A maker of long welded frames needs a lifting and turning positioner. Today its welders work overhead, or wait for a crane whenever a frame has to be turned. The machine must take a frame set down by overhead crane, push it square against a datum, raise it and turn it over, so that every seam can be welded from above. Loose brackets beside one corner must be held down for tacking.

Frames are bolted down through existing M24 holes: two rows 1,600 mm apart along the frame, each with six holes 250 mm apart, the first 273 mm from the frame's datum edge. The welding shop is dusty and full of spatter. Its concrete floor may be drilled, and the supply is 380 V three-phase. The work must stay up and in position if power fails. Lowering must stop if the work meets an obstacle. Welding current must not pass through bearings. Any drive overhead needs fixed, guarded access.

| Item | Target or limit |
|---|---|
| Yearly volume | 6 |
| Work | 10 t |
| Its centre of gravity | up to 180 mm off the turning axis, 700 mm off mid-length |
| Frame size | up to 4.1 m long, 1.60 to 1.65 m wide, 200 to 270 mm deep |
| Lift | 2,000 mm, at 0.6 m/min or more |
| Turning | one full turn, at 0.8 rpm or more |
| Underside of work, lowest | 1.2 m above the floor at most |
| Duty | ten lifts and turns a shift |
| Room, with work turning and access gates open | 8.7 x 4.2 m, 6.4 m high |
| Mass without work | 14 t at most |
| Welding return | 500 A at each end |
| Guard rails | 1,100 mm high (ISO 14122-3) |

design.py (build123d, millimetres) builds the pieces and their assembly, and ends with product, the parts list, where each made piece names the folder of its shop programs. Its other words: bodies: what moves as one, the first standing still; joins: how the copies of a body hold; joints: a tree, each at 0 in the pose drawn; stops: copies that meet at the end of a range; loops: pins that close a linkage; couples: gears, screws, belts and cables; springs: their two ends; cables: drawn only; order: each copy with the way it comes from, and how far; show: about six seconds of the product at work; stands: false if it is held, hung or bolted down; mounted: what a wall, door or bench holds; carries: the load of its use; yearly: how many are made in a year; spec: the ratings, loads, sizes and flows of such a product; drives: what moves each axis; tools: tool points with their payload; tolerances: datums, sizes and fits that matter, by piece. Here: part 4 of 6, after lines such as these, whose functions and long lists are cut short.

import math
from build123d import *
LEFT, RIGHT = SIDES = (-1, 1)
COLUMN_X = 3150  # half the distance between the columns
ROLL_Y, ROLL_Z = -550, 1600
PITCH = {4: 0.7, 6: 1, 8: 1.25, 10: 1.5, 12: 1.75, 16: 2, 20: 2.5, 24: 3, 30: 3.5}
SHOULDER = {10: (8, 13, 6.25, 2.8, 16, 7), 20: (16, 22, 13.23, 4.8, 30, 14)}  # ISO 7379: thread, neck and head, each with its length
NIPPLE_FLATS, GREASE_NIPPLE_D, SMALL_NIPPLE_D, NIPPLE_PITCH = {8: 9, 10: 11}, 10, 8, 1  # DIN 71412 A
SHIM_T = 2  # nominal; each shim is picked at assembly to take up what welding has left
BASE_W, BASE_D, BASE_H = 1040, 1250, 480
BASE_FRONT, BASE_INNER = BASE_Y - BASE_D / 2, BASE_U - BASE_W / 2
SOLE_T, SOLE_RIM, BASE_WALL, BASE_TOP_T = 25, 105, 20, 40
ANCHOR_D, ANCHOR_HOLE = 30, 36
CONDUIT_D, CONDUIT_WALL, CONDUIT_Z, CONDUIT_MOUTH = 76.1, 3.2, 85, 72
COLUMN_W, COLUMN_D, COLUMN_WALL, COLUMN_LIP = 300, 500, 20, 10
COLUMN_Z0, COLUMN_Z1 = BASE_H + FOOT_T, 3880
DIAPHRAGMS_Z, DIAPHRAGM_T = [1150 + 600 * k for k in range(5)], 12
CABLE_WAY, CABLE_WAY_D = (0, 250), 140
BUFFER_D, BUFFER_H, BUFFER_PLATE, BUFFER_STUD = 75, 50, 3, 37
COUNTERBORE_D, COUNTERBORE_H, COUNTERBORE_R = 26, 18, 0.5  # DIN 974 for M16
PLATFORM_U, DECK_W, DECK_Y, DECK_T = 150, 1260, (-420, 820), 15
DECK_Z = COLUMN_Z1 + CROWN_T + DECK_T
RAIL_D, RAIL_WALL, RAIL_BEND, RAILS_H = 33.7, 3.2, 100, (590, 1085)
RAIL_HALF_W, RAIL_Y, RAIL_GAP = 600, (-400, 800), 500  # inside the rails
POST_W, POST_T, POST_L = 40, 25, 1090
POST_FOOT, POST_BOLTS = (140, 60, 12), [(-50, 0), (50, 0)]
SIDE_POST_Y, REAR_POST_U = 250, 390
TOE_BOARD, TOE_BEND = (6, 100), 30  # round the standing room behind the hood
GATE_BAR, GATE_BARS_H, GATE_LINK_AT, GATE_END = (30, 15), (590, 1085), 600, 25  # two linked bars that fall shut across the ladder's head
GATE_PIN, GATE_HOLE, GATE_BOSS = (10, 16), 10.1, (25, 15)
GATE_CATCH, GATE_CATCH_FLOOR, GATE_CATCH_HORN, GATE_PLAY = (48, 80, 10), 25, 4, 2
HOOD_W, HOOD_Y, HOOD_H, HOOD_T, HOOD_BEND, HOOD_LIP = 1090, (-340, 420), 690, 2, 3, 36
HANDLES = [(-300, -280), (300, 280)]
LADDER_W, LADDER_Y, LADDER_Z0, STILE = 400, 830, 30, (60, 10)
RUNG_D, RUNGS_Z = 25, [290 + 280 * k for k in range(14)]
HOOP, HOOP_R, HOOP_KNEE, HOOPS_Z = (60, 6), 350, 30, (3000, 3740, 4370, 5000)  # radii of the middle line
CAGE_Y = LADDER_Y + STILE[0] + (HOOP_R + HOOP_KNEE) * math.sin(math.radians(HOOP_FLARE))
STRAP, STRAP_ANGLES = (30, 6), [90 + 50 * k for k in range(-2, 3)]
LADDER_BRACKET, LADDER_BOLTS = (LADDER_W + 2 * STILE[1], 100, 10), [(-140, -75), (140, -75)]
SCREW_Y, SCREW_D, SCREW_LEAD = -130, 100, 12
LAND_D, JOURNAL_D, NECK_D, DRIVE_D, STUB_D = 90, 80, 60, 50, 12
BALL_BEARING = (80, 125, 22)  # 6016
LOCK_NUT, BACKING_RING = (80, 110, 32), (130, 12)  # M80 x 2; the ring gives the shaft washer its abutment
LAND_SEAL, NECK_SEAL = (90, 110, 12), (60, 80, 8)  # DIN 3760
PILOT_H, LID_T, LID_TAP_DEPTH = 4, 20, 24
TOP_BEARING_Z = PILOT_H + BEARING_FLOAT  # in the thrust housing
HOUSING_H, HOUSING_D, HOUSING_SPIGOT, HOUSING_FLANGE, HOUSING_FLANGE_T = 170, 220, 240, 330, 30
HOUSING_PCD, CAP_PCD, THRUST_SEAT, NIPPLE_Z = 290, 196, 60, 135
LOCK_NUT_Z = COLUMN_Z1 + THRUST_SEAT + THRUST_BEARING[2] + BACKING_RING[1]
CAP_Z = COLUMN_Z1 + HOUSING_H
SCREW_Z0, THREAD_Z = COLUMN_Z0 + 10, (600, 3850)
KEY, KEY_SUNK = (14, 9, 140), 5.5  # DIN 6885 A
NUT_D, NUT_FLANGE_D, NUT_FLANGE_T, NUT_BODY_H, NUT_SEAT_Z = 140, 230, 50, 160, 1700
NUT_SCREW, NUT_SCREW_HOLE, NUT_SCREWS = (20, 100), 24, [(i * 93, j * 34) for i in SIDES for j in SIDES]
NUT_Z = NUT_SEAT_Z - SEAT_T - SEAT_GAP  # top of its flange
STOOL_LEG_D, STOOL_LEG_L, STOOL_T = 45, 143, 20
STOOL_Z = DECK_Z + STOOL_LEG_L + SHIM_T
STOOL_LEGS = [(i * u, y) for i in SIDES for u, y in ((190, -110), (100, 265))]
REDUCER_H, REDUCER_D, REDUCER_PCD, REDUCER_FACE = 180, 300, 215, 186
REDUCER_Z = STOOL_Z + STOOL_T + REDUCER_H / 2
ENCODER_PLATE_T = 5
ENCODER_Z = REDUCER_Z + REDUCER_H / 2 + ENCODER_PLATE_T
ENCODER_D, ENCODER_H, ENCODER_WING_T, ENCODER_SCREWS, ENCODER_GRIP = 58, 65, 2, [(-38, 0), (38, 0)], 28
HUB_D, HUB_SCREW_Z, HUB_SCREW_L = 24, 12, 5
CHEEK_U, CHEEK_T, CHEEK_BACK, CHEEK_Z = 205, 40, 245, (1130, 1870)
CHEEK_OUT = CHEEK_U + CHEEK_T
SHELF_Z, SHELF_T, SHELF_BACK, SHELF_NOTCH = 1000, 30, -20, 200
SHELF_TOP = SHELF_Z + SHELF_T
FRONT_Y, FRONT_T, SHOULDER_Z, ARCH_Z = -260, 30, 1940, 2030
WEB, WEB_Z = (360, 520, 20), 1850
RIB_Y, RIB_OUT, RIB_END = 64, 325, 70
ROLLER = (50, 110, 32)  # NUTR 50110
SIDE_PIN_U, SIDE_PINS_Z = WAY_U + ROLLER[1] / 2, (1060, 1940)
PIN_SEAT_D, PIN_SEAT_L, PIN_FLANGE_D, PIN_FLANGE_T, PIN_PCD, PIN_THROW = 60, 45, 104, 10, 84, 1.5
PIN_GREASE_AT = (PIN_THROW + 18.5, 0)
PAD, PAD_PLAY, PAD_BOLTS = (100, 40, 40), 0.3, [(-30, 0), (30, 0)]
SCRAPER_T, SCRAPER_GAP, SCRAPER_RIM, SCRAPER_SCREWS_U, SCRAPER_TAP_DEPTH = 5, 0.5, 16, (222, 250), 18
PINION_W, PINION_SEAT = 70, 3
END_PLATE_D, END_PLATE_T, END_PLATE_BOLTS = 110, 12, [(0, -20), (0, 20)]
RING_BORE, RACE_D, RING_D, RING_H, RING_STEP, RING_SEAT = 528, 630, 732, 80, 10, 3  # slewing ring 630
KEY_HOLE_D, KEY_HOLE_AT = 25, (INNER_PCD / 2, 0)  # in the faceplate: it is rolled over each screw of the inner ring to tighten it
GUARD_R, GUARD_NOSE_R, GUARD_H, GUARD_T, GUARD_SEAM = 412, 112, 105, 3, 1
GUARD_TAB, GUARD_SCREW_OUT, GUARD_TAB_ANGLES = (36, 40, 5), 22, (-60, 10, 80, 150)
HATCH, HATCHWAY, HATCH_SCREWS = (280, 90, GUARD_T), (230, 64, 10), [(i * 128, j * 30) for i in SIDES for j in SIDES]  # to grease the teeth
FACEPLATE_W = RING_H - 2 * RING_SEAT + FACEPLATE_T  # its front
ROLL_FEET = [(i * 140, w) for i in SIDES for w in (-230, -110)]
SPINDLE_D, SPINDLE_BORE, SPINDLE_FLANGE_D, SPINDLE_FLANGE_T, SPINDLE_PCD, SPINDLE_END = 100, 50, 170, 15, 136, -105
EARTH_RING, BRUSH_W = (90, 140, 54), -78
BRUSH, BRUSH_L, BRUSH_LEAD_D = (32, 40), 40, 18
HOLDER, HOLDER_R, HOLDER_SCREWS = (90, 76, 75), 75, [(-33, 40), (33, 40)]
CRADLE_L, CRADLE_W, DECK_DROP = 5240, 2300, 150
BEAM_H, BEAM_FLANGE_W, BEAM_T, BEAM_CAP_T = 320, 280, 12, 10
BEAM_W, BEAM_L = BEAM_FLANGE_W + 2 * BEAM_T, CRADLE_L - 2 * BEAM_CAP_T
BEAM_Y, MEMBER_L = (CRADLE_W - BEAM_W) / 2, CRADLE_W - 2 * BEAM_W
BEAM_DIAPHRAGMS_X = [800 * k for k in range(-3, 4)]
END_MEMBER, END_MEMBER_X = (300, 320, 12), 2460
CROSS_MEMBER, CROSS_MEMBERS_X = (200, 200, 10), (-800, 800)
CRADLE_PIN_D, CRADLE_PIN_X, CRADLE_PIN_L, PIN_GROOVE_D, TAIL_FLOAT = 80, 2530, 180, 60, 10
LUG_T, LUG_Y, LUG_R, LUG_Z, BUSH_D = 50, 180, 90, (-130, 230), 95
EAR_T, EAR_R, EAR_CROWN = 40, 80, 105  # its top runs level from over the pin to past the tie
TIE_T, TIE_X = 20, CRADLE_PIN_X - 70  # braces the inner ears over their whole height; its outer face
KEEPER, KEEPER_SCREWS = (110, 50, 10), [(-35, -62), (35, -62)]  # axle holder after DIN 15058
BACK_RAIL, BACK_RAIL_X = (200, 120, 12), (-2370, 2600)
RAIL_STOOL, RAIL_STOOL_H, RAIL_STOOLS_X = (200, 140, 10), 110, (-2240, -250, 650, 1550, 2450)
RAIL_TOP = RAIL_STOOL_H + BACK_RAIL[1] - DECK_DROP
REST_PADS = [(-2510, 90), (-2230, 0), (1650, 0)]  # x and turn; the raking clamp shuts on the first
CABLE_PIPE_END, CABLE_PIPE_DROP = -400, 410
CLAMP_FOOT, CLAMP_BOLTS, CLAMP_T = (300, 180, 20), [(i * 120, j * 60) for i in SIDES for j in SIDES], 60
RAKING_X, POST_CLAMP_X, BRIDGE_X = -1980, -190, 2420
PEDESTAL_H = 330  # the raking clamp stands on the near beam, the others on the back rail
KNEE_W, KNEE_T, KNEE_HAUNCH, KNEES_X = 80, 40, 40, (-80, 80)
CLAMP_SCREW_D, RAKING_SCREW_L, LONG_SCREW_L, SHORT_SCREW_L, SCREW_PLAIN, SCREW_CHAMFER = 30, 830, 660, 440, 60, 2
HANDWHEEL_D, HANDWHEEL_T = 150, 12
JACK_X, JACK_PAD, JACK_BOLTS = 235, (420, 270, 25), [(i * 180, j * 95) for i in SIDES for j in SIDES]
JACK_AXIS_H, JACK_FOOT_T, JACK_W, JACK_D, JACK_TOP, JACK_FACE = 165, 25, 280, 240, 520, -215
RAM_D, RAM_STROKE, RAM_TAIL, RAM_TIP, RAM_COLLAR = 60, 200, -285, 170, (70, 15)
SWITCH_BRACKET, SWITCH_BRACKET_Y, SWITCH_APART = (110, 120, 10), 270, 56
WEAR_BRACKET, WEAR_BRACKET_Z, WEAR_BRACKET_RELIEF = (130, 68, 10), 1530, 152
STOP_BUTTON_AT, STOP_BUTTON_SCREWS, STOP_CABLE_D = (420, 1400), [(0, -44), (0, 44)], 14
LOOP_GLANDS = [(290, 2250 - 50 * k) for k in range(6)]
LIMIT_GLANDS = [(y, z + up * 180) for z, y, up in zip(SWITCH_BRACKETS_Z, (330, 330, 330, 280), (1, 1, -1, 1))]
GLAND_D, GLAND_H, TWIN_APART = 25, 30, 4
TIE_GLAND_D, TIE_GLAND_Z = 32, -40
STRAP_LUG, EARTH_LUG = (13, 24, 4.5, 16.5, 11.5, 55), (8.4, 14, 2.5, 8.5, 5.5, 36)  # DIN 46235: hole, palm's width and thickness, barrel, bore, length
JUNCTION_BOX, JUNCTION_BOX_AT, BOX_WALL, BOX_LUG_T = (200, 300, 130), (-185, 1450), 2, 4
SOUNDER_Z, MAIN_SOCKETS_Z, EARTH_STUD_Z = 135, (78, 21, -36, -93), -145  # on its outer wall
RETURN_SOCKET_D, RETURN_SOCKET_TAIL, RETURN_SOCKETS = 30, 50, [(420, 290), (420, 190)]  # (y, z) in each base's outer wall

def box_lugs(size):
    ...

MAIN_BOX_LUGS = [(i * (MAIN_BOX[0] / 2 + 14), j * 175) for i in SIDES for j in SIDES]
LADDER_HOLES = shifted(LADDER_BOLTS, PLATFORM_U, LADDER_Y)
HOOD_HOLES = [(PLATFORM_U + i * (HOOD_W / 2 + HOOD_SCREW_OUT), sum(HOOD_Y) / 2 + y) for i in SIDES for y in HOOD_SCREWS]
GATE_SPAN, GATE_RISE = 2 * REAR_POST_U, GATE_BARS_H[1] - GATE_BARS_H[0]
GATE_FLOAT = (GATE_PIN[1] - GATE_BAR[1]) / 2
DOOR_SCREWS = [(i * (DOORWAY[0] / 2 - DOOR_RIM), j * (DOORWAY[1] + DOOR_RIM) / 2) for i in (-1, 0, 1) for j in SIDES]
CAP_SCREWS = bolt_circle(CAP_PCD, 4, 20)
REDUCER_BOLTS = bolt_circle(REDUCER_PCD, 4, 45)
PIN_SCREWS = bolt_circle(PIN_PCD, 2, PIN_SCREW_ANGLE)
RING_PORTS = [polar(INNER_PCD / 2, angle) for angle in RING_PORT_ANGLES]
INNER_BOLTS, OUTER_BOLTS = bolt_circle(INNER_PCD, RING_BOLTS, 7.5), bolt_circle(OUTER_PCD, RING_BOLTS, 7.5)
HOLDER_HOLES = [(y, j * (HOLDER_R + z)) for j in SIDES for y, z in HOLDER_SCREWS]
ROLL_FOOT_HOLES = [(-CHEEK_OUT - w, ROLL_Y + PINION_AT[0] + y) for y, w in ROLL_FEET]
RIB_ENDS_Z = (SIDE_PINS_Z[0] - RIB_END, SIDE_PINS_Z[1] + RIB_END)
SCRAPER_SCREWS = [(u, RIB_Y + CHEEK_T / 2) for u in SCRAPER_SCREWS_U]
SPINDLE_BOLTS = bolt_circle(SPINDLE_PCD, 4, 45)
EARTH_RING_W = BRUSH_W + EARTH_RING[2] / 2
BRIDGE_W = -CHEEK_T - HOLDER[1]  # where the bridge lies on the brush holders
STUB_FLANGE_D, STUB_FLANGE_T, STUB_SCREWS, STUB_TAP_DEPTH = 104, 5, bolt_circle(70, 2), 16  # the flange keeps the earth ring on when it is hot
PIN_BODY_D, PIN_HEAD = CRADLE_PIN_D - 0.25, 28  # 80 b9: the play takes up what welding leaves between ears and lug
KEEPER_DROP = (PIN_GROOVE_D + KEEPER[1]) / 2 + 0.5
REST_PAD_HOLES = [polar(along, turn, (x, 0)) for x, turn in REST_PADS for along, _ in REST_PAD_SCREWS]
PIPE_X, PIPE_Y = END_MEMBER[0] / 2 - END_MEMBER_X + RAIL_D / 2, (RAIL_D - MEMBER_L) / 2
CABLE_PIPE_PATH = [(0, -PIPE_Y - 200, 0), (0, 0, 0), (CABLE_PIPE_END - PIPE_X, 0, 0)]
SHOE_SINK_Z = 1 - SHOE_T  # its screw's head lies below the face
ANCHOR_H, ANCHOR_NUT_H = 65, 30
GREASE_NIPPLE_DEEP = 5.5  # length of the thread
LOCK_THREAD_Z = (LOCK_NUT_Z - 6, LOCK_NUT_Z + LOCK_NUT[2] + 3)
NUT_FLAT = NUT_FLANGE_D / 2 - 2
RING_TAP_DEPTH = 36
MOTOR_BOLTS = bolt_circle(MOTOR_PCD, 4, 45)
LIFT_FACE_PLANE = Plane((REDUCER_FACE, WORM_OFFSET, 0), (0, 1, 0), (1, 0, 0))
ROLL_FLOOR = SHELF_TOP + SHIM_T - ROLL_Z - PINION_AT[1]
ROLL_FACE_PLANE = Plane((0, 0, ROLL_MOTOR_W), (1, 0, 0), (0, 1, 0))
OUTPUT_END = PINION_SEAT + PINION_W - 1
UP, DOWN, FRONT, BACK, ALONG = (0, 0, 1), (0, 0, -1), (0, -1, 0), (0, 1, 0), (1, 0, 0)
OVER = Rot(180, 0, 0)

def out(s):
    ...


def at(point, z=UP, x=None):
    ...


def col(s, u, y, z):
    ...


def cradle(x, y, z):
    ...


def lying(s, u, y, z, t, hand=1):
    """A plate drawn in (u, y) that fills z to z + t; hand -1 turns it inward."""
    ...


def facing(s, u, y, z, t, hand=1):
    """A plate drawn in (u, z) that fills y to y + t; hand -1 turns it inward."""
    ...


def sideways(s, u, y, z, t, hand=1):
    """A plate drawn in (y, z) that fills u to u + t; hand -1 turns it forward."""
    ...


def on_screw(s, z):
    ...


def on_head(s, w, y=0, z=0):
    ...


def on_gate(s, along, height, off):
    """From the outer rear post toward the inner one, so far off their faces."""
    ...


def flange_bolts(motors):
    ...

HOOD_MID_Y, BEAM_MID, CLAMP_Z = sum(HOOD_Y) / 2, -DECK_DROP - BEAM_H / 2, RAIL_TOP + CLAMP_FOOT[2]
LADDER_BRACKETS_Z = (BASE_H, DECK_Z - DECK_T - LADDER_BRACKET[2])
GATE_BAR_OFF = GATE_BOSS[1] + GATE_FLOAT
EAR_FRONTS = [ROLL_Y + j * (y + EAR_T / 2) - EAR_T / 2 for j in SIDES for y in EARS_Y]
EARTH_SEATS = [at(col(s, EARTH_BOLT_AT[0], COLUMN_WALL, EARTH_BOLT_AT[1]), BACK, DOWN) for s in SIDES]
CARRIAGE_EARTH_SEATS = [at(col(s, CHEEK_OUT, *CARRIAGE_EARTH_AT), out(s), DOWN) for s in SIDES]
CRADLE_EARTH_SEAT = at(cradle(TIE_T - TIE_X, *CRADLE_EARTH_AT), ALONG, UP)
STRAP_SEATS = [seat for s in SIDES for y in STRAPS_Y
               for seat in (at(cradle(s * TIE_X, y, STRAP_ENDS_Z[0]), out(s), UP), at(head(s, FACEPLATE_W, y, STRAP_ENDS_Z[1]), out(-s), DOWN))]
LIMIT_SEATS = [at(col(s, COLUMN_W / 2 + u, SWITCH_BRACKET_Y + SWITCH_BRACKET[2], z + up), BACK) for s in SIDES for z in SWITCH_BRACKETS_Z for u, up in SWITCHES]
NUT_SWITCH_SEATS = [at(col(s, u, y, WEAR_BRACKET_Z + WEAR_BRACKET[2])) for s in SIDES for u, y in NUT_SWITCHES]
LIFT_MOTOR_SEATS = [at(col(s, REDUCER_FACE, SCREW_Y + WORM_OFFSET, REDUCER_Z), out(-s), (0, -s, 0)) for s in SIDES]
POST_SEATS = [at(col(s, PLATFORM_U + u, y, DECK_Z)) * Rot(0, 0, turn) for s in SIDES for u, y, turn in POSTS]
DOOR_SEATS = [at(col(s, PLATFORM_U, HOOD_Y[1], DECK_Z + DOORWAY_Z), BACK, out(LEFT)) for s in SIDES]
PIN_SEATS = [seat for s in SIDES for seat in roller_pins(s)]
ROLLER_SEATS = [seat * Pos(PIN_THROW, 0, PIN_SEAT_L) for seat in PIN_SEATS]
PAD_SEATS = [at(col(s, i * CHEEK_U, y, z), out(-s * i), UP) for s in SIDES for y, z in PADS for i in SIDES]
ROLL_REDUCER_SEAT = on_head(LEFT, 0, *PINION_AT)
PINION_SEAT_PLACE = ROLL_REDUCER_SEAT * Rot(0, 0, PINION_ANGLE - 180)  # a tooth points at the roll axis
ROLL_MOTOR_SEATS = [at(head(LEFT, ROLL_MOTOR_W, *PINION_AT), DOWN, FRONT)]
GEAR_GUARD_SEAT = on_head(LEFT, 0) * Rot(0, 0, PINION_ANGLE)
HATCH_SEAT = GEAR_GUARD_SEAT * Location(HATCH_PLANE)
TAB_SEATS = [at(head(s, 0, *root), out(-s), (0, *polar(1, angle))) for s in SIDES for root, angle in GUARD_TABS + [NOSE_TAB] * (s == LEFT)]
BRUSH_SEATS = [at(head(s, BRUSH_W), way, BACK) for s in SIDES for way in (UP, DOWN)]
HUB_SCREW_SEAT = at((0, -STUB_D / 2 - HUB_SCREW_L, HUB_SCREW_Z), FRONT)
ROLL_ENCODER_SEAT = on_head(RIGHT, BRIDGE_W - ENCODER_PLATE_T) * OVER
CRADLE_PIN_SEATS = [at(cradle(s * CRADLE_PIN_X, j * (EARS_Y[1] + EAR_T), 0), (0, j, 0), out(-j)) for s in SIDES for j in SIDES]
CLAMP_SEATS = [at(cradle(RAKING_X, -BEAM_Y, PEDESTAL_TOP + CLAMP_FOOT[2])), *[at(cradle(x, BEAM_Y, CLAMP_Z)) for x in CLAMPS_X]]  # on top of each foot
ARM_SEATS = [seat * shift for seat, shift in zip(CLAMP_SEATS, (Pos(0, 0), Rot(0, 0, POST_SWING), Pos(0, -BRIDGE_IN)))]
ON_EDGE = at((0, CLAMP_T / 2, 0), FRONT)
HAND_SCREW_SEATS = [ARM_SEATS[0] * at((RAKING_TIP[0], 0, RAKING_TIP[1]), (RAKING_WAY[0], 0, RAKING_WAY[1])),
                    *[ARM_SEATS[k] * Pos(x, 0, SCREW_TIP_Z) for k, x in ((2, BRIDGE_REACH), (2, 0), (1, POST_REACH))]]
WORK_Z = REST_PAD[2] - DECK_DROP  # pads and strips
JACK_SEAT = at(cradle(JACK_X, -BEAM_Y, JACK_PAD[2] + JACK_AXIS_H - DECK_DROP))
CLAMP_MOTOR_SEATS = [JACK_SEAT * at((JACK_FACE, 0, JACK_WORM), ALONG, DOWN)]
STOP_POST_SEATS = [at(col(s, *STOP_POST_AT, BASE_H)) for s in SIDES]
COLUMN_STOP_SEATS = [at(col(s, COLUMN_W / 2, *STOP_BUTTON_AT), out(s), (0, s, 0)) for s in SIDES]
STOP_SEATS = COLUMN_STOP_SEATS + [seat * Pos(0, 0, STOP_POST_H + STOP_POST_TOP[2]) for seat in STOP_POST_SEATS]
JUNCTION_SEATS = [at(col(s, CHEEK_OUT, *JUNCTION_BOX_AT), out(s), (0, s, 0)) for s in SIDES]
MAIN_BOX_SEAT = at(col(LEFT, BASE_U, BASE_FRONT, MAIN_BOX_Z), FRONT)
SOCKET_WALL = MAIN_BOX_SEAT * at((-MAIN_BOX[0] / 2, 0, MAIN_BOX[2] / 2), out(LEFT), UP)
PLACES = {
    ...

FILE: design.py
    "Spacer sleeve": [on_screw(s, COLUMN_Z1 + TOP_BEARING_Z + BALL_BEARING[2]) for s in SIDES],
    "Thrust housing washer": [on_screw(s, COLUMN_Z1 + THRUST_SEAT) for s in SIDES],
    "Thrust shaft washer": [on_screw(s, COLUMN_Z1 + THRUST_SEAT) for s in SIDES],
    "Backing ring": [on_screw(s, LOCK_NUT_Z - BACKING_RING[1]) for s in SIDES],
    "Lock nut": [on_screw(s, LOCK_NUT_Z) for s in SIDES],
    "Thrust cap": [on_screw(s, CAP_Z) for s in SIDES],
    "Neck seal": [on_screw(s, CAP_Z + NECK_SEAL[2] + 1 - PILOT_H) * OVER for s in SIDES],
    "Thrust cap screw": [on_screw(s, CAP_Z + LID_T) * Pos(x, y) for s in SIDES for x, y in CAP_SCREWS],
    "Housing nipple": [at(col(s, 0, SCREW_Y + HOUSING_D / 2, COLUMN_Z1 + NIPPLE_Z), BACK) for s in SIDES],
    "Nut nipple": [at(col(s, 0, SCREW_Y - NUT_FLAT, NUT_Z - NUT_FLANGE_T / 2 - 5), FRONT) for s in SIDES],
    # Lift drives
    "Drive key": [at(col(s, 0, SCREW_Y - DRIVE_D / 2 + KEY_SUNK, REDUCER_Z), FRONT, UP) for s in SIDES],
    "Stool shim": [at(col(s, u, SCREW_Y + y, STOOL_Z - SHIM_T)) for s in SIDES for u, y in STOOL_LEGS],
    "Stool plate": [on_screw(s, STOOL_Z) for s in SIDES],
    "Stool bolt": [on_screw(s, STOOL_Z + STOOL_T) * Pos(x, y) for s in SIDES for x, y in STOOL_LEGS],
    "Lift reducer case": [lying(s, 0, SCREW_Y, REDUCER_Z, 0) for s in SIDES],
    "Lift worm wheel": [on_screw(s, REDUCER_Z) for s in SIDES],
    "Lift worm": LIFT_MOTOR_SEATS,
    "Reducer bolt": [on_screw(s, STOOL_Z) * Pos(x, y) * OVER for s in SIDES for x, y in REDUCER_BOLTS],
    "Lift motor housing": LIFT_MOTOR_SEATS,
    "Lift motor stator": LIFT_MOTOR_SEATS,
    "Lift motor rotor": LIFT_MOTOR_SEATS,
    "Lift motor brake": LIFT_MOTOR_SEATS,
    "Lift motor cowl": LIFT_MOTOR_SEATS,
    "Lift motor bolt": flange_bolts(LIFT_MOTOR_SEATS),
    "Encoder plate": [on_screw(s, ENCODER_Z - ENCODER_PLATE_T) for s in SIDES],
    "Encoder plate bolt": [on_screw(s, ENCODER_Z) * Pos(x, y) for s in SIDES for x, y in REDUCER_BOLTS],
    "Lift encoder body": [on_screw(s, ENCODER_Z) for s in SIDES],
    "Lift encoder hub": [on_screw(s, ENCODER_Z) for s in SIDES],
    "Lift hub screw": [on_screw(s, ENCODER_Z) * HUB_SCREW_SEAT for s in SIDES],
    "Lift encoder screw": [on_screw(s, ENCODER_Z + ENCODER_WING_T) * Pos(x, y) for s in SIDES for x, y in ENCODER_SCREWS],
    # Hoods, railings and ladders
    "Hood shell": [at(col(s, PLATFORM_U, HOOD_MID_Y, DECK_Z)) for s in SIDES],
    "Hood end": [at(col(s, PLATFORM_U + i * HOOD_W / 2, HOOD_MID_Y, DECK_Z), out(s * i), (0, s * i, 0)) for s in SIDES for i in SIDES],
    "Hood handle": [at(col(s, PLATFORM_U + u, HOOD_MID_Y + y, DECK_Z + HOOD_H), FRONT) for s in SIDES for u, y in HANDLES],
    "Hood screw": [at(col(s, u, y, DECK_Z + HOOD_T)) for s in SIDES for u, y in HOOD_HOLES],
    "Door nut": [seat * Pos(x, y, -HOOD_T) * OVER for seat in DOOR_SEATS for x, y in DOOR_SCREWS],
    "Hood door": DOOR_SEATS,
    "Door screw": [seat * Pos(x, y, HOOD_T) for seat in DOOR_SEATS for x, y in DOOR_SCREWS],
    "Post foot": POST_SEATS,
    "Rail post": [seat * Pos(0, 0, POST_FOOT[2]) for seat in POST_SEATS],
    "Guard rail": [at(col(s, PLATFORM_U, sum(RAIL_Y) / 2, DECK_Z + h)) for s in SIDES for h in RAILS_H],
    "Rail plug": [at(col(s, PLATFORM_U + i * RAIL_GAP / 2, RAIL_Y[1] + RAIL_D / 2, DECK_Z + h), out(-s * i)) for s in SIDES for i in SIDES for h in RAILS_H],
    "Toe board": [lying(s, PLATFORM_U, 0, DECK_Z + POST_FOOT[2] + TOE_BOARD[1] / 2, 0, i) for s in SIDES for i in SIDES],
    "Post bolt": [seat * Pos(x, y, POST_FOOT[2]) for seat in POST_SEATS for x, y in POST_BOLTS],
    "Gate boss": [on_gate(s, 0, h, 0) for s in SIDES for h in GATE_BARS_H],
    "Gate catch": [sideways(s, PLATFORM_U - REAR_POST_U - GATE_CATCH[2] / 2, RAIL_Y[1] - POST_T, DECK_Z + h, GATE_CATCH[2], -1) for s in SIDES for h in GATE_BARS_H],
    "Gate bar": [on_gate(s, GATE_SPAN / 2, h, GATE_BAR_OFF) for s in SIDES for h in GATE_BARS_H],
    "Gate link": [on_gate(s, GATE_LINK_AT, sum(GATE_BARS_H) / 2, GATE_BAR_OFF + GATE_BAR[1] + GATE_FLOAT) for s in SIDES],
    "Gate pivot screw": [on_gate(s, 0, h, GATE_BOSS[1]) for s in SIDES for h in GATE_BARS_H],
    "Gate link screw": [on_gate(s, GATE_LINK_AT, h, GATE_BAR_OFF + GATE_BAR[1]) for s in SIDES for h in GATE_BARS_H],
    "Ladder stile": [at(col(s, PLATFORM_U + i * (LADDER_W + STILE[1]) / 2, LADDER_Y + STILE[0] / 2, LADDER_Z0)) for s in SIDES for i in SIDES],
    "Ladder rung": [at(col(s, PLATFORM_U - LADDER_W / 2, LADDER_Y + STILE[0] / 2, z), out(s)) for s in SIDES for z in RUNGS_Z],
    "Cage hoop": [at(col(s, PLATFORM_U, LADDER_Y, z)) for s in SIDES for z in HOOPS_Z],
    "Cage bar": [at(col(s, PLATFORM_U, CAGE_Y, HOOPS_Z[0] - HOOP[0] / 2)) * Rot(0, 0, a) * Pos(HOOP_R + (HOOP[1] + STRAP[1]) / 2, 0) for s in SIDES for a in STRAP_ANGLES],
    "Ladder bracket": [at(col(s, PLATFORM_U, LADDER_Y - LADDER_BRACKET[1] / 2, z)) for s in SIDES for z in LADDER_BRACKETS_Z],
    "Ladder bolt": [at(col(s, u, y, z), way) for s in SIDES for z, way in ((BASE_H + LADDER_BRACKET[2], UP), (LADDER_BRACKETS_Z[1], DOWN)) for u, y in LADDER_HOLES],
    # Carriages
    "Head shelf": [lying(LEFT, 0, 0, SHELF_Z, SHELF_T)],
    "Tail shelf": [lying(RIGHT, 0, 0, SHELF_Z, SHELF_T)],
    "Head plate": [sideways(LEFT, -CHEEK_OUT, ROLL_Y, ROLL_Z, CHEEK_T)],
    "Tail plate": [sideways(RIGHT, -CHEEK_OUT, ROLL_Y, ROLL_Z, CHEEK_T)],
    "Outer cheek": [sideways(s, CHEEK_U, ROLL_Y, ROLL_Z, CHEEK_T) for s in SIDES],

    "Carriage front": [facing(s, 0, FRONT_Y - FRONT_T, SHELF_TOP, FRONT_T) for s in SIDES],
    "Nut fork": [at(col(s, 0, 0, NUT_SEAT_Z)) for s in SIDES],
    "Wear bracket": [at(col(s, 0, 0, WEAR_BRACKET_Z)) for s in SIDES],
    "Carriage web": [lying(s, -CHEEK_U, FRONT_Y - FRONT_T, WEB_Z, WEB[2]) for s in SIDES],
    "Roller rib": [facing(s, i * SIDE_PIN_U, RIB_Y, ROLL_Z, CHEEK_T, i) for s in SIDES for i in SIDES],
    "Roller pin": PIN_SEATS,
    "Roller pin screw": [seat * Pos(x, y, -PIN_FLANGE_T) * OVER for seat in PIN_SEATS for x, y in PIN_SCREWS],
    "Roller inner": ROLLER_SEATS,
    "Roller tyre": ROLLER_SEATS,
    "Roller cap": [seat * Pos(0, 0, ROLLER[2]) for seat in ROLLER_SEATS],
    "Roller bolt": [seat * Pos(PIN_THROW, 0, -PIN_FLANGE_T) * OVER for seat in PIN_SEATS],
    "Roller nipple": [seat * Pos(*PIN_GREASE_AT, -PIN_FLANGE_T) * OVER for seat in PIN_SEATS],
    "Keeper pad": PAD_SEATS,
    "Keeper pad bolt": [seat * Pos(x, y, -CHEEK_T) * OVER for seat in PAD_SEATS for x, y in PAD_BOLTS],
    "Way scraper": [lying(s, 0, 0, z, SCRAPER_T, i) for s in SIDES for i in SIDES for z in (RIB_ENDS_Z[0] - SCRAPER_T, RIB_ENDS_Z[1])],
    "Scraper screw": [at(col(s, i * u, y, z + j * SCRAPER_T), (0, 0, j)) for s in SIDES for i in SIDES for j, z in zip(SIDES, RIB_ENDS_Z) for u, y in SCRAPER_SCREWS],
    "Nut screw": [on_screw(s, NUT_Z) * Pos(x, y) for s in SIDES for x, y in NUT_SCREWS],
    # Roll heads
    "Head inner ring": [on_head(LEFT, -RING_SEAT)],
    "Gear ring": [on_head(LEFT, -RING_SEAT)],
    "Tail inner ring": [on_head(RIGHT, -RING_SEAT)],
    "Tail outer ring": [on_head(RIGHT, -RING_SEAT)],
    "Ring screw": [on_head(s, RING_H - RING_STEP - RING_SEAT - COUNTERBORE_H, *p) for s in SIDES for p in INNER_BOLTS],
    "Ring nipple": [on_head(s, -CHEEK_T, *p) * OVER for s in SIDES for p in RING_PORTS],
    "Roll planetary case": [ROLL_REDUCER_SEAT],
    "Roll input case": [ROLL_REDUCER_SEAT],
    "Roll sight cover": [ROLL_REDUCER_SEAT],
    "Roll bevel pinion": ROLL_MOTOR_SEATS,
    "Roll layshaft": [ROLL_REDUCER_SEAT],
    "Roll sun shaft": [ROLL_REDUCER_SEAT],
    "Roll output shaft": [PINION_SEAT_PLACE],
    "Reducer shim": [at(col(LEFT, u, y, SHELF_TOP)) for u, y in ROLL_FOOT_HOLES],
    "Roll foot bolt": [at(col(LEFT, u, y, SHELF_Z), DOWN) for u, y in ROLL_FOOT_HOLES],
    "Roll motor housing": ROLL_MOTOR_SEATS,
    "Roll motor stator": ROLL_MOTOR_SEATS,
    "Roll motor rotor": ROLL_MOTOR_SEATS,
    "Roll motor brake": ROLL_MOTOR_SEATS,
    "Roll motor cowl": ROLL_MOTOR_SEATS,
    "Roll motor bolt": flange_bolts(ROLL_MOTOR_SEATS),
    "Pinion": [PINION_SEAT_PLACE * Pos(0, 0, PINION_SEAT)],
    "Pinion end plate": [PINION_SEAT_PLACE * Pos(0, 0, PINION_SEAT + PINION_W)],
    "End plate bolt": [PINION_SEAT_PLACE * Pos(x, y, PINION_SEAT + PINION_W + END_PLATE_T) for x, y in END_PLATE_BOLTS],
    "Gear guard band": [GEAR_GUARD_SEAT],
    "Gear guard face": [GEAR_GUARD_SEAT * Pos(0, 0, GUARD_H)],
    "Ring guard band": [on_head(RIGHT, 0) * Rot(0, 0, -90)],
    "Ring guard face": [on_head(RIGHT, GUARD_H)],
    "Guard tab": TAB_SEATS,
    "Guard screw": [seat * Pos(GUARD_SCREW_OUT, 0, GUARD_TAB[2]) for seat in TAB_SEATS],
    "Guard hatch": [HATCH_SEAT],
    "Hatch screw": [HATCH_SEAT * Pos(x, y, HATCH[2]) for x, y in HATCH_SCREWS],
    "Faceplate": [on_head(s, FACEPLATE_W) * OVER for s in SIDES],
    "Faceplate lug": [facing(s, CRADLE_PIN_X - COLUMN_X, ROLL_Y + i * LUG_Y - LUG_T / 2, ROLL_Z, LUG_T) for s in SIDES for i in SIDES],
    "Lug bush": [at(cradle(s * CRADLE_PIN_X, i * (LUG_Y - LUG_T / 2), 0), (0, i, 0)) for s in SIDES for i in SIDES],
    "Faceplate bolt": [on_head(s, FACEPLATE_W, *p) for s in SIDES for p in OUTER_BOLTS],
    "Faceplate plug": [on_head(s, FACEPLATE_W) * Pos(*KEY_HOLE_AT) for s in SIDES],
    "Spindle": [on_head(s, 0) for s in SIDES],
    "Spindle bolt": [on_head(s, FACEPLATE_W + SPINDLE_FLANGE_T, *p) for s in SIDES for p in SPINDLE_BOLTS],
    "Earth ring": [on_head(s, EARTH_RING_W) * OVER for s in SIDES],
    "Brush holder": [seat * Pos(0, 0, HOLDER_R) for seat in BRUSH_SEATS],
    "Earth brush": BRUSH_SEATS,
    "Brush spring": [seat * Pos(0, 0, EARTH_RING[1] / 2 + BRUSH_L) for seat in BRUSH_SEATS],
    "Holder screw": [on_head(s, BRIDGE_W - ENCODER_PLATE_T, *p) * OVER for s in SIDES for p in HOLDER_HOLES],
    "Encoder stub": [on_head(RIGHT, SPINDLE_END) * OVER],
    "Spindle bush": [on_head(LEFT, SPINDLE_END) * OVER],
    "Stub screw": [on_head(s, SPINDLE_END - STUB_FLANGE_T, *p) * OVER for s in SIDES for p in STUB_SCREWS],
    "Holder bridge": [on_head(s, BRIDGE_W) * OVER for s in SIDES],
    "Spindle gland": [on_head(LEFT, BRIDGE_W - ENCODER_PLATE_T) * OVER],
    "Roll encoder body": [ROLL_ENCODER_SEAT],
    "Roll encoder hub": [ROLL_ENCODER_SEAT],
    "Roll hub screw": [ROLL_ENCODER_SEAT * HUB_SCREW_SEAT],
    "Roll encoder screw": [ROLL_ENCODER_SEAT * Pos(x, y, ENCODER_WING_T) for x, y in ENCODER_SCREWS],
    # Cradle
    "Beam flange": [at(cradle(0, j * BEAM_Y, -DECK_DROP - drop)) for j, drop in ((-1, BEAM_H), (1, BEAM_H), (1, BEAM_T))],
    "Tapped beam flange": [at(cradle(0, -BEAM_Y, -DECK_DROP - BEAM_T))],
    "Beam web": [at(cradle(0, j * (BEAM_Y + i * BEAM_FLANGE_W / 2), BEAM_MID), (0, i * j, 0)) for j in SIDES for i in SIDES],
    "Beam diaphragm": [at(cradle(x - BEAM_CAP_T / 2, j * BEAM_Y, BEAM_MID), ALONG) for j in SIDES for x in BEAM_DIAPHRAGMS_X],
    "Beam cap": [at(cradle(s * BEAM_L / 2, j * BEAM_Y, BEAM_MID), out(s), (0, s, 0)) for j in SIDES for s in SIDES],
    "End member": [at(cradle(s * END_MEMBER_X, MEMBER_L / 2, BEAM_MID), FRONT) for s in SIDES],
    "Cross member": [at(cradle(x, MEMBER_L / 2, -DECK_DROP - CROSS_MEMBER[1] / 2), FRONT) for x in CROSS_MEMBERS_X],
    "Head ear": [facing(LEFT, CRADLE_PIN_X - COLUMN_X, y, ROLL_Z, EAR_T) for y in EAR_FRONTS[:2]],
    "Slotted head ear": [facing(LEFT, CRADLE_PIN_X - COLUMN_X, y, ROLL_Z, EAR_T) for y in EAR_FRONTS[2:]],
    "Tail ear": [facing(RIGHT, CRADLE_PIN_X - COLUMN_X, y, ROLL_Z, EAR_T) for y in EAR_FRONTS],
    "Ear tie": [at(cradle(s * (TIE_X - TIE_T / 2) - TIE_T / 2, 0, 0), ALONG) for s in SIDES],
    "Fixture strip": [at(cradle(x, 0, -DECK_DROP)) for x in CROSS_MEMBERS_X],
    "Rail stool": [at(cradle(x, BEAM_Y, -DECK_DROP)) * Rot(0, 0, 180) for x in RAIL_STOOLS_X],
    "Back rail": [at(cradle(BACK_RAIL_X[0], BEAM_Y, RAIL_TOP - BACK_RAIL[1] / 2), ALONG)],
    "Jack pad": [at(cradle(JACK_X, -BEAM_Y, -DECK_DROP))],
    "Clamp pedestal": [at(cradle(RAKING_X, -BEAM_Y, -DECK_DROP)) * Rot(0, 0, 180)],
    "Pedestal top": [at(cradle(RAKING_X, -BEAM_Y, PEDESTAL_H - DECK_DROP))],
    "Cable pipe": [at(cradle(PIPE_X, PIPE_Y, -CABLE_PIPE_DROP))],
    "Pipe bush": [Pos(cradle(PIPE_X, PIPE_Y, -CABLE_PIPE_DROP)) * at(CABLE_PIPE_PATH[k], way) for k, way in ((0, BACK), (-1, ALONG))],
    "Lug washer": [at(cradle(s * CRADLE_PIN_X, i * (LUG_Y - LUG_T / 2), 0), (0, -i, 0)) for s in SIDES for i in SIDES],
    "Cradle pin": CRADLE_PIN_SEATS,
    "Cradle pin nipple": [seat * Pos(0, 0, PIN_HEAD) for seat in CRADLE_PIN_SEATS],
    "Pin keeper": [Pos(0, 0, -KEEPER_DROP) * seat for seat in CRADLE_PIN_SEATS],
    "Keeper screw": [seat * Pos(x, y, KEEPER[2]) for seat in CRADLE_PIN_SEATS for x, y in KEEPER_SCREWS],
    "Rest pad": [at(cradle(x, -BEAM_Y, -DECK_DROP)) * Rot(0, 0, turn) for x, turn in REST_PADS],
    "Pad stop": [at(cradle(-CRADLE_L / 2, -BEAM_Y, -DECK_DROP), out(LEFT))],
    "Rest pad screw": [at(cradle(x, y - BEAM_Y, WORK_Z)) for x, y in REST_PAD_HOLES],
    "Tie gland": [at(cradle(-TIE_X, 0, TIE_GLAND_Z), out(LEFT))],
    "Strap lug": STRAP_SEATS,
    "Strap bolt": [seat * Pos(0, 0, STRAP_LUG[2]) for seat in STRAP_SEATS],
    "Cradle earth lug": [CRADLE_EARTH_SEAT],
    "Cradle earth bolt": [CRADLE_EARTH_SEAT * Pos(0, 0, EARTH_LUG[2])],
    # Clamps
    "Clamp foot": [seat * Pos(0, 0, -CLAMP_FOOT[2]) for seat in CLAMP_SEATS],
    "Raking arm": [ARM_SEATS[0] * ON_EDGE],
    "Post arm": [ARM_SEATS[1] * ON_EDGE],
    "Bridge arm": [ARM_SEATS[2] * ON_EDGE],
    "Bridge knee": [CLAMP_SEATS[2] * at((x - KNEE_T / 2, 0, 0), ALONG) for x in KNEES_X],
    "Clamp bolt": [seat * Pos(x, y) for seat in CLAMP_SEATS for x, y in CLAMP_BOLTS],
    "Raking screw": HAND_SCREW_SEATS[:1],
    "Long clamp screw": HAND_SCREW_SEATS[1:3],
    "Short clamp screw": HAND_SCREW_SEATS[3:],
    "Handwheel": [seat * Pos(0, 0, length - 2 * HANDWHEEL_T) for seat, length in zip(HAND_SCREW_SEATS, (RAKING_SCREW_L, LONG_SCREW_L, LONG_SCREW_L, SHORT_SCREW_L))],
    "Clamp shoe": HAND_SCREW_SEATS,
    "Shoe screw": [seat * Pos(0, 0, SHOE_SINK_Z) * OVER for seat in HAND_SCREW_SEATS],
    "Jack case": [JACK_SEAT],
    "Jack worm": CLAMP_MOTOR_SEATS,
    "Jack layshaft": [JACK_SEAT],
    "Jack nut": [JACK_SEAT],
    "Jack ram": [JACK_SEAT],
    "Jack bolt": [JACK_SEAT * Pos(x, y, JACK_FOOT_T - JACK_AXIS_H) for x, y in JACK_BOLTS],
    "Clamp motor housing": CLAMP_MOTOR_SEATS,
    "Clamp motor stator": CLAMP_MOTOR_SEATS,
    "Clamp motor rotor": CLAMP_MOTOR_SEATS,
    "Clamp motor cowl": CLAMP_MOTOR_SEATS,
    "Clamp motor bolt": flange_bolts(CLAMP_MOTOR_SEATS),
    "Pressure pad": [JACK_SEAT * at((0, RAM_TIP, 0), BACK)],
    "Pressure pad screw": [JACK_SEAT * at((0, RAM_TIP + 20, 0), BACK)],
    # Electrics
    "Limit switch": LIMIT_SEATS,
    "Switch nut": [seat * Pos(0, 0, -t) * OVER for seats, t in ((LIMIT_SEATS, SWITCH_BRACKET[2]), (NUT_SWITCH_SEATS, WEAR_BRACKET[2])) for seat in seats],
    "Wear switch": NUT_SWITCH_SEATS[::2],
    "Obstacle switch": NUT_SWITCH_SEATS[1::2],
    "Cable gland": [at(col(s, COLUMN_W / 2, y, z), out(s)) for s in SIDES for y, z in LOOP_GLANDS],
    "Twin gland": [at(col(s, COLUMN_W / 2, y, z), out(s)) for s in SIDES for y, z in LIMIT_GLANDS],
    "Stop gland": [seat * Pos(0, 0, -t) * OVER for seats, t in ((COLUMN_STOP_SEATS, COLUMN_WALL), (STOP_POST_SEATS, BASE_TOP_T)) for seat in seats],
    "Diaphragm grommet": [at(col(s, *CABLE_WAY, z + DIAPHRAGM_T)) for s in SIDES for z in DIAPHRAGMS_Z],
    "Cable bush": [at(col(s, *CABLE_WAY, z)) for s in SIDES for z in (COLUMN_Z0, DECK_Z)],
    "Conduit bush": [at(col(s, BASE_INNER + BASE_WALL, CABLE_WAY[1], CONDUIT_Z), out(s)) for s in SIDES],
    "Earth lug": EARTH_SEATS,
    "Earth bolt": [seat * Pos(0, 0, EARTH_LUG[2]) for seat in EARTH_SEATS],
    "Carriage earth lug": CARRIAGE_EARTH_SEATS,
    "Carriage earth bolt": [seat * Pos(0, 0, EARTH_LUG[2]) for seat in CARRIAGE_EARTH_SEATS],
    "Stop station": STOP_SEATS,
    "Stop mushroom": STOP_SEATS,
    "Stop station screw": [seat * Pos(x, y, BOX_LUG_T) for seat in STOP_SEATS for x, y in STOP_BUTTON_SCREWS],
    "Junction box": JUNCTION_SEATS,
    "Junction lid": JUNCTION_SEATS,
    "Junction box screw": [seat * Pos(x, y, BOX_LUG_T) for seat in JUNCTION_SEATS for x, y in box_lugs(JUNCTION_BOX)],
    "Main box": [MAIN_BOX_SEAT],
    "Main lid": [MAIN_BOX_SEAT],
    "Main socket": [SOCKET_WALL * Pos(0, MAIN_SOCKETS_Z[0])],
    "Encoder socket": [SOCKET_WALL * Pos(0, MAIN_SOCKETS_Z[1])],
    "Roll socket": [SOCKET_WALL * Pos(0, MAIN_SOCKETS_Z[2])],
    "Lift socket": [SOCKET_WALL * Pos(0, MAIN_SOCKETS_Z[3])],
    "Earth stud": [SOCKET_WALL * Pos(0, EARTH_STUD_Z)],
    "Return socket": [at(col(s, BASE_INNER + BASE_W, y, z), out(s)) for s in SIDES for y, z in RETURN_SOCKETS],
    "Warning sounder": [SOCKET_WALL * Pos(0, SOUNDER_Z)],
    "Main box screw": [MAIN_BOX_SEAT * Pos(x, y, BOX_LUG_T) for x, y in MAIN_BOX_LUGS],
}


# ---------------------------------------------------------------- materials and bought units

S355, S235, C45, CRMO, BRONZE = "structural steel S355", "mild steel S235", "steel C45", "alloy steel 42CrMo4", "phosphor bronze"
BLUE, YELLOW, RED, VIOLET, GREY = "#4f9fe3 paint", "#f0d008 paint", "#a8232b paint", "#5468c0 paint", "light grey paint"
BLACK, BRIGHT = "blackened steel", "steel"
BUFFER = "rubber stop buffer 75 x 50 M12, stud 37 mm"
BALL_UNIT = "deep groove ball bearing 6016, 80 x 125 x 22"
THRUST_UNIT = "spherical roller thrust bearing 29416 E, 80 x 170 x 54"
ROLLER_UNIT = "yoke track roller bearing NUTR 50110, 50 x 110 x 32"
SCREW_UNIT = "lead screw set Tr100 x 12 with machined ends, bronze load nut with ball shoulder, and safety nut"
SPIRAL_COVER = "telescopic spiral spring cover for a 100 screw, 400 to 2,700 long"
LIFT_REDUCER = "hollow-shaft worm reducer size 150, 25:1, 1,200 N m, bore 50, IEC 132 B5"
ROLL_REDUCER = "bevel-helical planetary reducer 224:1, 10 kN m, splined shaft, IEC 132 B5, with geared cam switch"
JACK_UNIT = "screw jack size 150 kN with gearbox 10:1, lead screw Tr60 x 9 and end switches, stroke 200, IEC 132 B5"
LIFT_MOTOR = "IEC brake motor 132M B5, 7.5 kW, 1450 rpm, 380 V 15 A, PTC thermal protector, spring brake 80 N m"
ROLL_MOTOR = "IEC brake motor 132S B5, 3 kW, 960 rpm, 380 V 7.4 A, PTC thermal protector, two spring brakes, 80 N m and 40 N m"
CLAMP_MOTOR = "IEC induction motor 132M B5, 3 kW, 710 rpm, 380 V 8 A, PTC thermal protector"
GEARED_RING = "sealed slewing ring bearing 630, 528 x 732 x 80, grease ports in the face, outer gear m10 z78, induction-hardened to 55 HRC"
PLAIN_RING = "sealed slewing ring bearing 630, 528 x 732 x 80, grease ports in the face, ungeared"
LIFT_ENCODER = "multi-turn absolute encoder 58, blind hollow shaft 12, 24 V"
ROLL_ENCODER = "multi-turn absolute encoder 58, insulated blind hollow shaft 12, 24 V"
GLAND = "cable gland M25 x 1.5, nylon, IP68"
SPINDLE_GLAND = "cable gland M32 x 1.5 with an insert for a 14 and a 9 mm cable, nylon, IP68"
SENSOR = "inductive proximity sensor M18 x 1 with lock nut, 8 mm, 24 V"
NUT_SENSOR = "inductive proximity sensor M18 x 1 with lock nut, flush, 8 mm on all metals (factor 1), 24 V"
RETURN_UNIT = "insulated welding panel socket for 70 mm2, 400 A, M30 x 1.5"
EARTH_TERMINAL = "crimp ring terminal DIN 46235, M8, 16 mm2"
STOP_UNIT = "emergency stop station 68 x 68 with lugs, 40 mm head, 2 NC"
JUNCTION_UNIT = "steel terminal box 200 x 300 x 130 with glands, IP65"
MAIN_UNIT = "steel terminal box 230 x 400 x 130 with four coded heavy-duty connector sockets, an earth stud and a flashing sounder, IP65"


def made(name, material=S355, finish=BLUE, **more):
    return {"folder": name.lower().replace(" ", "_"), "material": material, "finish": finish, **more}


def bought(name, material, finish, grams=None, **more):
    return {"bought": name, "material": material, "finish": finish, **({"grams": grams} if grams else {}), **more}


def thread(male, d, start, end, pitch=None, plane=Plane.XY, centre=(0, 0)):
    ends = [list(plane.from_local_coords((*centre, z))) for z in (start, end)]
    return {"male": male, "d": d, "pitch": pitch or PITCH[d], "from": ends[0], "to": ends[1]}


def tapped(d, centres, start, end, plane=Plane.XY, pitch=None):
    return [thread(False, d, start, end, pitch, plane, centre) for centre in centres]


def bought_nipple(d):
    return bought(f"grease nipple M{d}x1, DIN 71412 A, straight", "zinc steel", "zinc steel", threads=[thread(True, d, -GREASE_NIPPLE_DEEP, 0, NIPPLE_PITCH)])


def bought_shoulder_screw(d, length):
    m, below, _, neck_l, *_ = SHOULDER[d]
    return bought(f"shoulder screw {d} x {length}, M{m}, ISO 7379, 12.9", "alloy steel 12.9", BLACK, threads=[thread(True, m, -neck_l, -below)])


GLAND_THREADS = [thread(True, GLAND_D, 0, -10, pitch=1.5)]
HUB_THREADS = tapped(4, [(0, HUB_SCREW_Z)], HUB_D / 2, STUB_D / 2 - 0.5, Plane.XZ)
RING_THREADS = tapped(16, OUTER_BOLTS, RING_H, RING_H - RING_TAP_DEPTH + 3)
LIFT_REDUCER_THREADS = (tapped(12, MOTOR_BOLTS, 0, -20, LIFT_FACE_PLANE)
                        + [t for i in SIDES for t in tapped(12, REDUCER_BOLTS, i * REDUCER_H / 2, i * (REDUCER_H / 2 - 24))])

PIECES = {
    # Bases
    "Base sole": made("Base sole"),
    "Base outer wall": made("Base outer wall"),
    "Base inner wall": made("Base inner wall"),
    "Base box wall": made("Base box wall"),
    "Base end wall": made("Base end wall"),
    "Base rib": made("Base rib"),
    "Base top": made("Base top"),
    "Base gusset": made("Base gusset"),
    "Stop post": made("Stop post"),
    "Stop post top": made("Stop post top"),
    "Anchor stud": bought("foundation anchor stud M30, 8.8", "steel", "zinc steel", threads=[thread(True, ANCHOR_D, 0, ANCHOR_H)]),
    "Anchor nut": bought("collar nut M30, 8", "steel", "zinc steel", threads=[thread(False, ANCHOR_D, 0, ANCHOR_NUT_H)]),
    "Levelling screw": {"bought": "ISO4017 M24x50"},
    "Floor conduit": made("Floor conduit", S235, GREY),
    "Conduit flange": made("Conduit flange", S235, GREY),
    "Conduit saddle": made("Conduit saddle", S235, GREY),
    "Conduit bolt": {"bought": "ISO4017 M10x25"},
    # Columns
    "Column foot": made("Column foot"),
    "Column face": made("Column face"),
    "Lower column back": made("Lower column back"),
    "Upper column back": made("Upper column back"),
    "Column inner wall": made("Column inner wall"),
    "Column outer wall": made("Column outer wall"),
    "Column diaphragm": made("Column diaphragm"),
    "Foot gusset": made("Foot gusset"),
    "Column crown": made("Column crown"),
    "Outer bracket": made("Outer bracket"),
    "Inner bracket": made("Inner bracket"),
    "Rear bracket": made("Rear bracket"),
    "Crown gusset": made("Crown gusset"),
    "Deck": made("Deck"),
    "Stool leg": made("Stool leg"),
    "Stop block": made("Stop block"),
    "Switch bracket": made("Switch bracket"),
    "Dowel": {"bought": "ISO2338 20x70"},
    "Foot washer": {"bought": "ISO7089 M24"},
    "Foot bolt": {"bought": "ISO4017 M24x80"},
    "Way bedding": bought("steel-filled epoxy resin for bedding machine ways", "epoxy resin", "dark grey", 3300),
    "Guide way": made("Guide way", C45, "ground steel"),
    "Way screw": {"bought": "ISO4762 M16x50"},
    "Buffer plate": bought(BUFFER, "steel", "zinc steel", threads=[thread(True, 12, 0, -BUFFER_STUD)]),
    "Buffer rubber": bought(BUFFER, "rubber", "black rubber"),
    "Hand hole cover": made("Hand hole cover", S235, BLUE),
    "Cover screw": {"bought": "ISO4017 M8x16"},
    # Lift screws
    "Foot housing": made("Foot housing", C45, BLACK),
    "Seal plate": made("Seal plate", C45, BLACK),
    "Land seal": bought("rotary shaft seal 90 x 110 x 12, type A, nbr", "rubber NBR", "black rubber"),
    "Foot housing screw": {"bought": "ISO4762 M8x90"},
    "Ball bearing inner": bought(BALL_UNIT, "bearing steel 100Cr6", "ground steel", 480),
    "Ball bearing outer": bought(BALL_UNIT, "bearing steel 100Cr6", "ground steel", 400),
    "Lift screw": bought(SCREW_UNIT, C45, BLACK, threads=[thread(True, JOURNAL_D, *(z - SCREW_Z0 for z in LOCK_THREAD_Z), pitch=2)]),
    "Load nut": bought(SCREW_UNIT, BRONZE, "bronze", threads=tapped(16, NUT_SCREWS, 0, -NUT_FLANGE_T) + tapped(10, [(0, -NUT_FLANGE_T / 2 - 5)], NUT_FLAT, NUT_FLAT - 10, Plane.XZ, 1)),
    "Nut seat": made("Nut seat", C45, BLACK),
    "Safety nut": bought(SCREW_UNIT, BRONZE, "bronze"),
    "Upper cover spring": bought(SPIRAL_COVER, "spring steel", BLACK),
    "Lower cover spring": bought(SPIRAL_COVER, "spring steel", BLACK),
    "Thrust housing": made("Thrust housing", C45, BLACK),
    "Housing bolt": {"bought": "ISO4017 M16x70"},
    "Seal plate screw": {"bought": "ISO4762 M8x35"},
    "Spacer sleeve": made("Spacer sleeve", C45, BRIGHT),
    "Thrust housing washer": bought(THRUST_UNIT, "bearing steel 100Cr6", "ground steel", 1800),
    "Thrust shaft washer": bought(THRUST_UNIT, "bearing steel 100Cr6", "ground steel", 3800),
    "Backing ring": made("Backing ring", C45, BRIGHT),
    "Lock nut": bought("precision bearing lock nut M80 x 2 with axial locking screws", "steel", BRIGHT, 1100, threads=[thread(False, JOURNAL_D, 0, LOCK_NUT[2], pitch=2)]),
    "Thrust cap": made("Thrust cap", C45, BLACK),
    "Neck seal": bought("rotary shaft seal 60 x 80 x 8, type A, nbr", "rubber NBR", "black rubber"),
    "Thrust cap screw": {"bought": "ISO4762 M8x35"},
    "Housing nipple": bought_nipple(GREASE_NIPPLE_D),
    "Nut nipple": bought_nipple(GREASE_NIPPLE_D),
    # Lift drives
    "Drive key": bought("parallel key DIN6885 A 14 x 9 x 140, steel C45", C45, BRIGHT),
    "Stool shim": made("Stool shim", S235, BRIGHT),
    "Stool plate": made("Stool plate"),
    "Stool bolt": {"bought": "ISO4017 M16x45"},
    "Lift reducer case": bought(LIFT_REDUCER, "cast iron", BLUE, 56000, threads=LIFT_REDUCER_THREADS),
    "Lift worm wheel": bought(LIFT_REDUCER, BRONZE, "bronze", 15000),
    "Lift worm": bought(LIFT_REDUCER, "steel", "ground steel", 5000),
    "Reducer bolt": {"bought": "ISO4017 M12x40"},
    "Lift motor housing": bought(LIFT_MOTOR, "aluminium", VIOLET, 16000),
    "Lift motor stator": bought(LIFT_MOTOR, "steel", "copper", 27000),
    "Lift motor rotor": bought(LIFT_MOTOR, "steel", BRIGHT, 18000),
    "Lift motor brake": bought(LIFT_MOTOR, "steel", BLACK, 7000),
    "Lift motor cowl": bought(LIFT_MOTOR, "steel", VIOLET, 2000),
    "Lift motor bolt": {"bought": "ISO4017 M12x30"},
    "Encoder plate": made("Encoder plate", S235, BLUE),
    "Encoder plate bolt": {"bought": "ISO4017 M12x20"},
    "Lift encoder body": bought(LIFT_ENCODER, "aluminium", "aluminium", 300),
    "Lift encoder hub": bought(LIFT_ENCODER, "steel", BRIGHT, 60, threads=HUB_THREADS),
    "Lift hub screw": {"bought": "ISO4026 M4x5"},
    "Lift encoder screw": {"bought": "ISO4762 M4x6"},
    # Hoods, railings and ladders
    "Hood shell": made("Hood shell", S235, YELLOW),
    "Hood end": made("Hood end", S235, YELLOW),
    "Hood handle": made("Hood handle", S235, YELLOW),
    "Hood screw": {"bought": "ISO4017 M8x16"},
    "Door nut": {"bought": "CLINCH M6"},
    "Hood door": made("Hood door", S235, YELLOW),
    "Door screw": {"bought": "ISO4017 M6x12"},
    "Post foot": made("Post foot", S355, YELLOW),
    "Rail post": made("Rail post", S235, YELLOW),
    "Guard rail": made("Guard rail", S235, YELLOW),
    "Rail plug": bought("ribbed end plug for 1 inch pipe", "rubber", "black rubber"),
    "Toe board": made("Toe board", S235, YELLOW),
    "Post bolt": {"bought": "ISO4762 M12x25"},
    "Gate boss": made("Gate boss", S235, YELLOW),
    "Gate catch": made("Gate catch", S235, YELLOW),
    "Gate bar": made("Gate bar", S355, YELLOW),
    "Gate link": made("Gate link", S355, YELLOW),
    "Gate pivot screw": bought_shoulder_screw(*GATE_PIN),
    "Gate link screw": bought_shoulder_screw(*GATE_PIN),
    "Ladder stile": made("Ladder stile", S235, YELLOW),
    "Ladder rung": made("Ladder rung", S235, YELLOW),
    "Cage hoop": made("Cage hoop", S235, YELLOW),
    "Cage bar": made("Cage bar", S235, YELLOW),
    "Ladder bracket": made("Ladder bracket", S235, YELLOW),
    "Ladder bolt": {"bought": "ISO4017 M12x25"},
    # Carriages
    "Head shelf": made("Head shelf"),
    "Tail shelf": made("Tail shelf"),
    "Head plate": made("Head plate"),
    "Tail plate": made("Tail plate"),
    "Outer cheek": made("Outer cheek"),
    "Carriage front": made("Carriage front"),
    "Nut fork": made("Nut fork"),
    "Wear bracket": made("Wear bracket"),
    "Carriage web": made("Carriage web"),
    "Roller rib": made("Roller rib"),
    "Roller pin": made("Roller pin", CRMO, BLACK),
    "Roller pin screw": {"bought": "ISO4762 M8x30"},
    "Roller inner": bought(ROLLER_UNIT, "bearing steel 100Cr6", "ground steel", 480),
    "Roller tyre": bought(ROLLER_UNIT, "bearing steel 100Cr6", BLACK, 1250),
    "Roller cap": made("Roller cap", C45, BLACK),
    "Roller bolt": {"bought": "ISO4017 M12x90"},
    "Roller nipple": bought_nipple(SMALL_NIPPLE_D),
    "Keeper pad": made("Keeper pad", BRONZE, "bronze"),
    "Keeper pad bolt": {"bought": "ISO4017 M12x65"},
    "Way scraper": made("Way scraper", BRONZE, "bronze"),
    "Scraper screw": {"bought": "ISO4017 M8x16"},
    "Nut screw": bought_shoulder_screw(*NUT_SCREW),
    # Roll heads
    "Head inner ring": bought(GEARED_RING, CRMO, BRIGHT),
    "Gear ring": bought(GEARED_RING, CRMO, BRIGHT, threads=RING_THREADS),
    "Tail inner ring": bought(PLAIN_RING, CRMO, BRIGHT),
    "Tail outer ring": bought(PLAIN_RING, CRMO, BRIGHT, threads=RING_THREADS),
    "Ring screw": {"bought": "ISO4762 M16x80"},
    "Ring nipple": bought_nipple(GREASE_NIPPLE_D),
    "Roll planetary case": bought(ROLL_REDUCER, "cast iron", BLUE, 105000, threads=tapped(20, ROLL_FEET, -ROLL_FLOOR, -ROLL_FLOOR - 36, Plane.XZ)),
    "Roll input case": bought(ROLL_REDUCER, "cast iron", VIOLET, 40000, threads=tapped(12, MOTOR_BOLTS, 0, -20, ROLL_FACE_PLANE)),
    "Roll sight cover": bought(ROLL_REDUCER, "aluminium", "white paint"),
    "Roll bevel pinion": bought(ROLL_REDUCER, "steel", "ground steel"),
    "Roll layshaft": bought(ROLL_REDUCER, "steel", "ground steel"),
    "Roll sun shaft": bought(ROLL_REDUCER, "steel", "ground steel"),
    "Roll output shaft": bought(ROLL_REDUCER, "steel", "ground steel", 45000, threads=tapped(12, END_PLATE_BOLTS, OUTPUT_END, OUTPUT_END - 27)),
    "Reducer shim": made("Reducer shim", S235, BRIGHT),
    "Roll foot bolt": {"bought": "ISO4017 M20x60"},
    "Roll motor housing": bought(ROLL_MOTOR, "aluminium", VIOLET, 14000),
    "Roll motor stator": bought(ROLL_MOTOR, "steel", "copper", 21000),
    "Roll motor rotor": bought(ROLL_MOTOR, "steel", BRIGHT, 14600),
    "Roll motor brake": bought(ROLL_MOTOR, "steel", BLACK, 11000),
    "Roll motor cowl": bought(ROLL_MOTOR, "steel", VIOLET, 2800),
    "Roll motor bolt": {"bought": "ISO4017 M12x30"},
    "Pinion": made("Pinion", CRMO, BRIGHT),
    "Pinion end plate": made("Pinion end plate", S235, BLACK),
    "End plate bolt": {"bought": "ISO4017 M12x35"},
    "Gear guard band": made("Gear guard band", S235, BLUE),
    "Gear guard face": made("Gear guard face", S235, BLUE),
    "Ring guard band": made("Ring guard band", S235, BLUE),
    "Ring guard face": made("Ring guard face", S235, BLUE),
    "Guard tab": made("Guard tab", S235, BLUE),
    "Guard screw": {"bought": "ISO4017 M8x20"},
    "Guard hatch": made("Guard hatch", S235, BLUE),
    "Hatch screw": {"bought": "ISO4762 M4x8"},
    "Faceplate": made("Faceplate"),
    "Faceplate lug": made("Faceplate lug"),
    "Lug bush": made("Lug bush", BRONZE, "bronze"),
    "Faceplate bolt": {"bought": "ISO4017 M16x75"},
    "Faceplate plug": bought("ribbed blanking plug for a 25 hole", "rubber", "black rubber"),
    "Spindle": made("Spindle", C45, BRIGHT),
    "Spindle bolt": {"bought": "ISO4017 M12x35"},
    "Earth ring": made("Earth ring", "copper", "copper"),
    "Brush holder": made("Brush holder", "phenolic laminate", "brown plastic"),
    "Earth brush": bought("copper-graphite earthing brush 32 x 40 x 40, 300 A, with lead", "copper", "dark grey"),
    "Brush spring": made("Brush spring", "spring steel", BRIGHT),
    "Holder screw": {"bought": "ISO4762 M8x100"},
    "Encoder stub": made("Encoder stub", C45, BRIGHT),
    "Spindle bush": made("Spindle bush", "phenolic laminate", "brown plastic"),
    "Stub screw": {"bought": "ISO4762 M4x12"},
    "Holder bridge": made("Holder bridge", S235, BLUE),
    "Spindle gland": bought(SPINDLE_GLAND, "PA6 nylon", "black plastic", threads=[thread(True, TIE_GLAND_D, 0, -10, pitch=1.5)]),
    "Roll encoder body": bought(ROLL_ENCODER, "aluminium", "aluminium", 300),
    "Roll encoder hub": bought(ROLL_ENCODER, "steel", BRIGHT, 60, threads=HUB_THREADS),
    "Roll hub screw": {"bought": "ISO4026 M4x5"},
    "Roll encoder screw": {"bought": "ISO4762 M4x6"},

    # Cradle
    "Beam flange": made("Beam flange"),
    "Tapped beam flange": made("Tapped beam flange"),
    "Beam web": made("Beam web"),
    "Beam diaphragm": made("Beam diaphragm"),
    "Beam cap": made("Beam cap"),
    "End member": made("End member"),
    "Cross member": made("Cross member"),
    "Head ear": made("Head ear"),
    "Slotted head ear": made("Slotted head ear", "wear steel 450 HB"),
    "Tail ear": made("Tail ear"),
    "Ear tie": made("Ear tie"),
    "Fixture strip": made("Fixture strip"),
    "Rail stool": made("Rail stool"),
    "Back rail": made("Back rail"),
    "Jack pad": made("Jack pad"),
    "Clamp pedestal": made("Clamp pedestal"),
    "Pedestal top": made("Pedestal top"),
    "Cable pipe": made("Cable pipe", S235, BLUE),
    "Pipe bush": bought("ribbed push-in end grommet for 1 inch conduit", "rubber", "black rubber"),
    "Lug washer": made("Lug washer", BRONZE, "bronze"),
    "Cradle pin": made("Cradle pin", CRMO, BLACK),
    "Cradle pin nipple": bought_nipple(GREASE_NIPPLE_D),
    "Pin keeper": made("Pin keeper", S235, BLACK),
    "Keeper screw": {"bought": "ISO4017 M8x25"},
    "Rest pad": made("Rest pad", C45, BRIGHT),
    "Pad stop": made("Pad stop"),
    "Rest pad screw": {"bought": "ISO10642 M12x45"},
    "Tie gland": bought(SPINDLE_GLAND, "PA6 nylon", "black plastic", threads=[thread(True, TIE_GLAND_D, 0, -10, pitch=1.5)]),
    "Strap lug": bought("crimp ring terminal DIN 46235, M12, 70 mm2", "copper", "tin"),
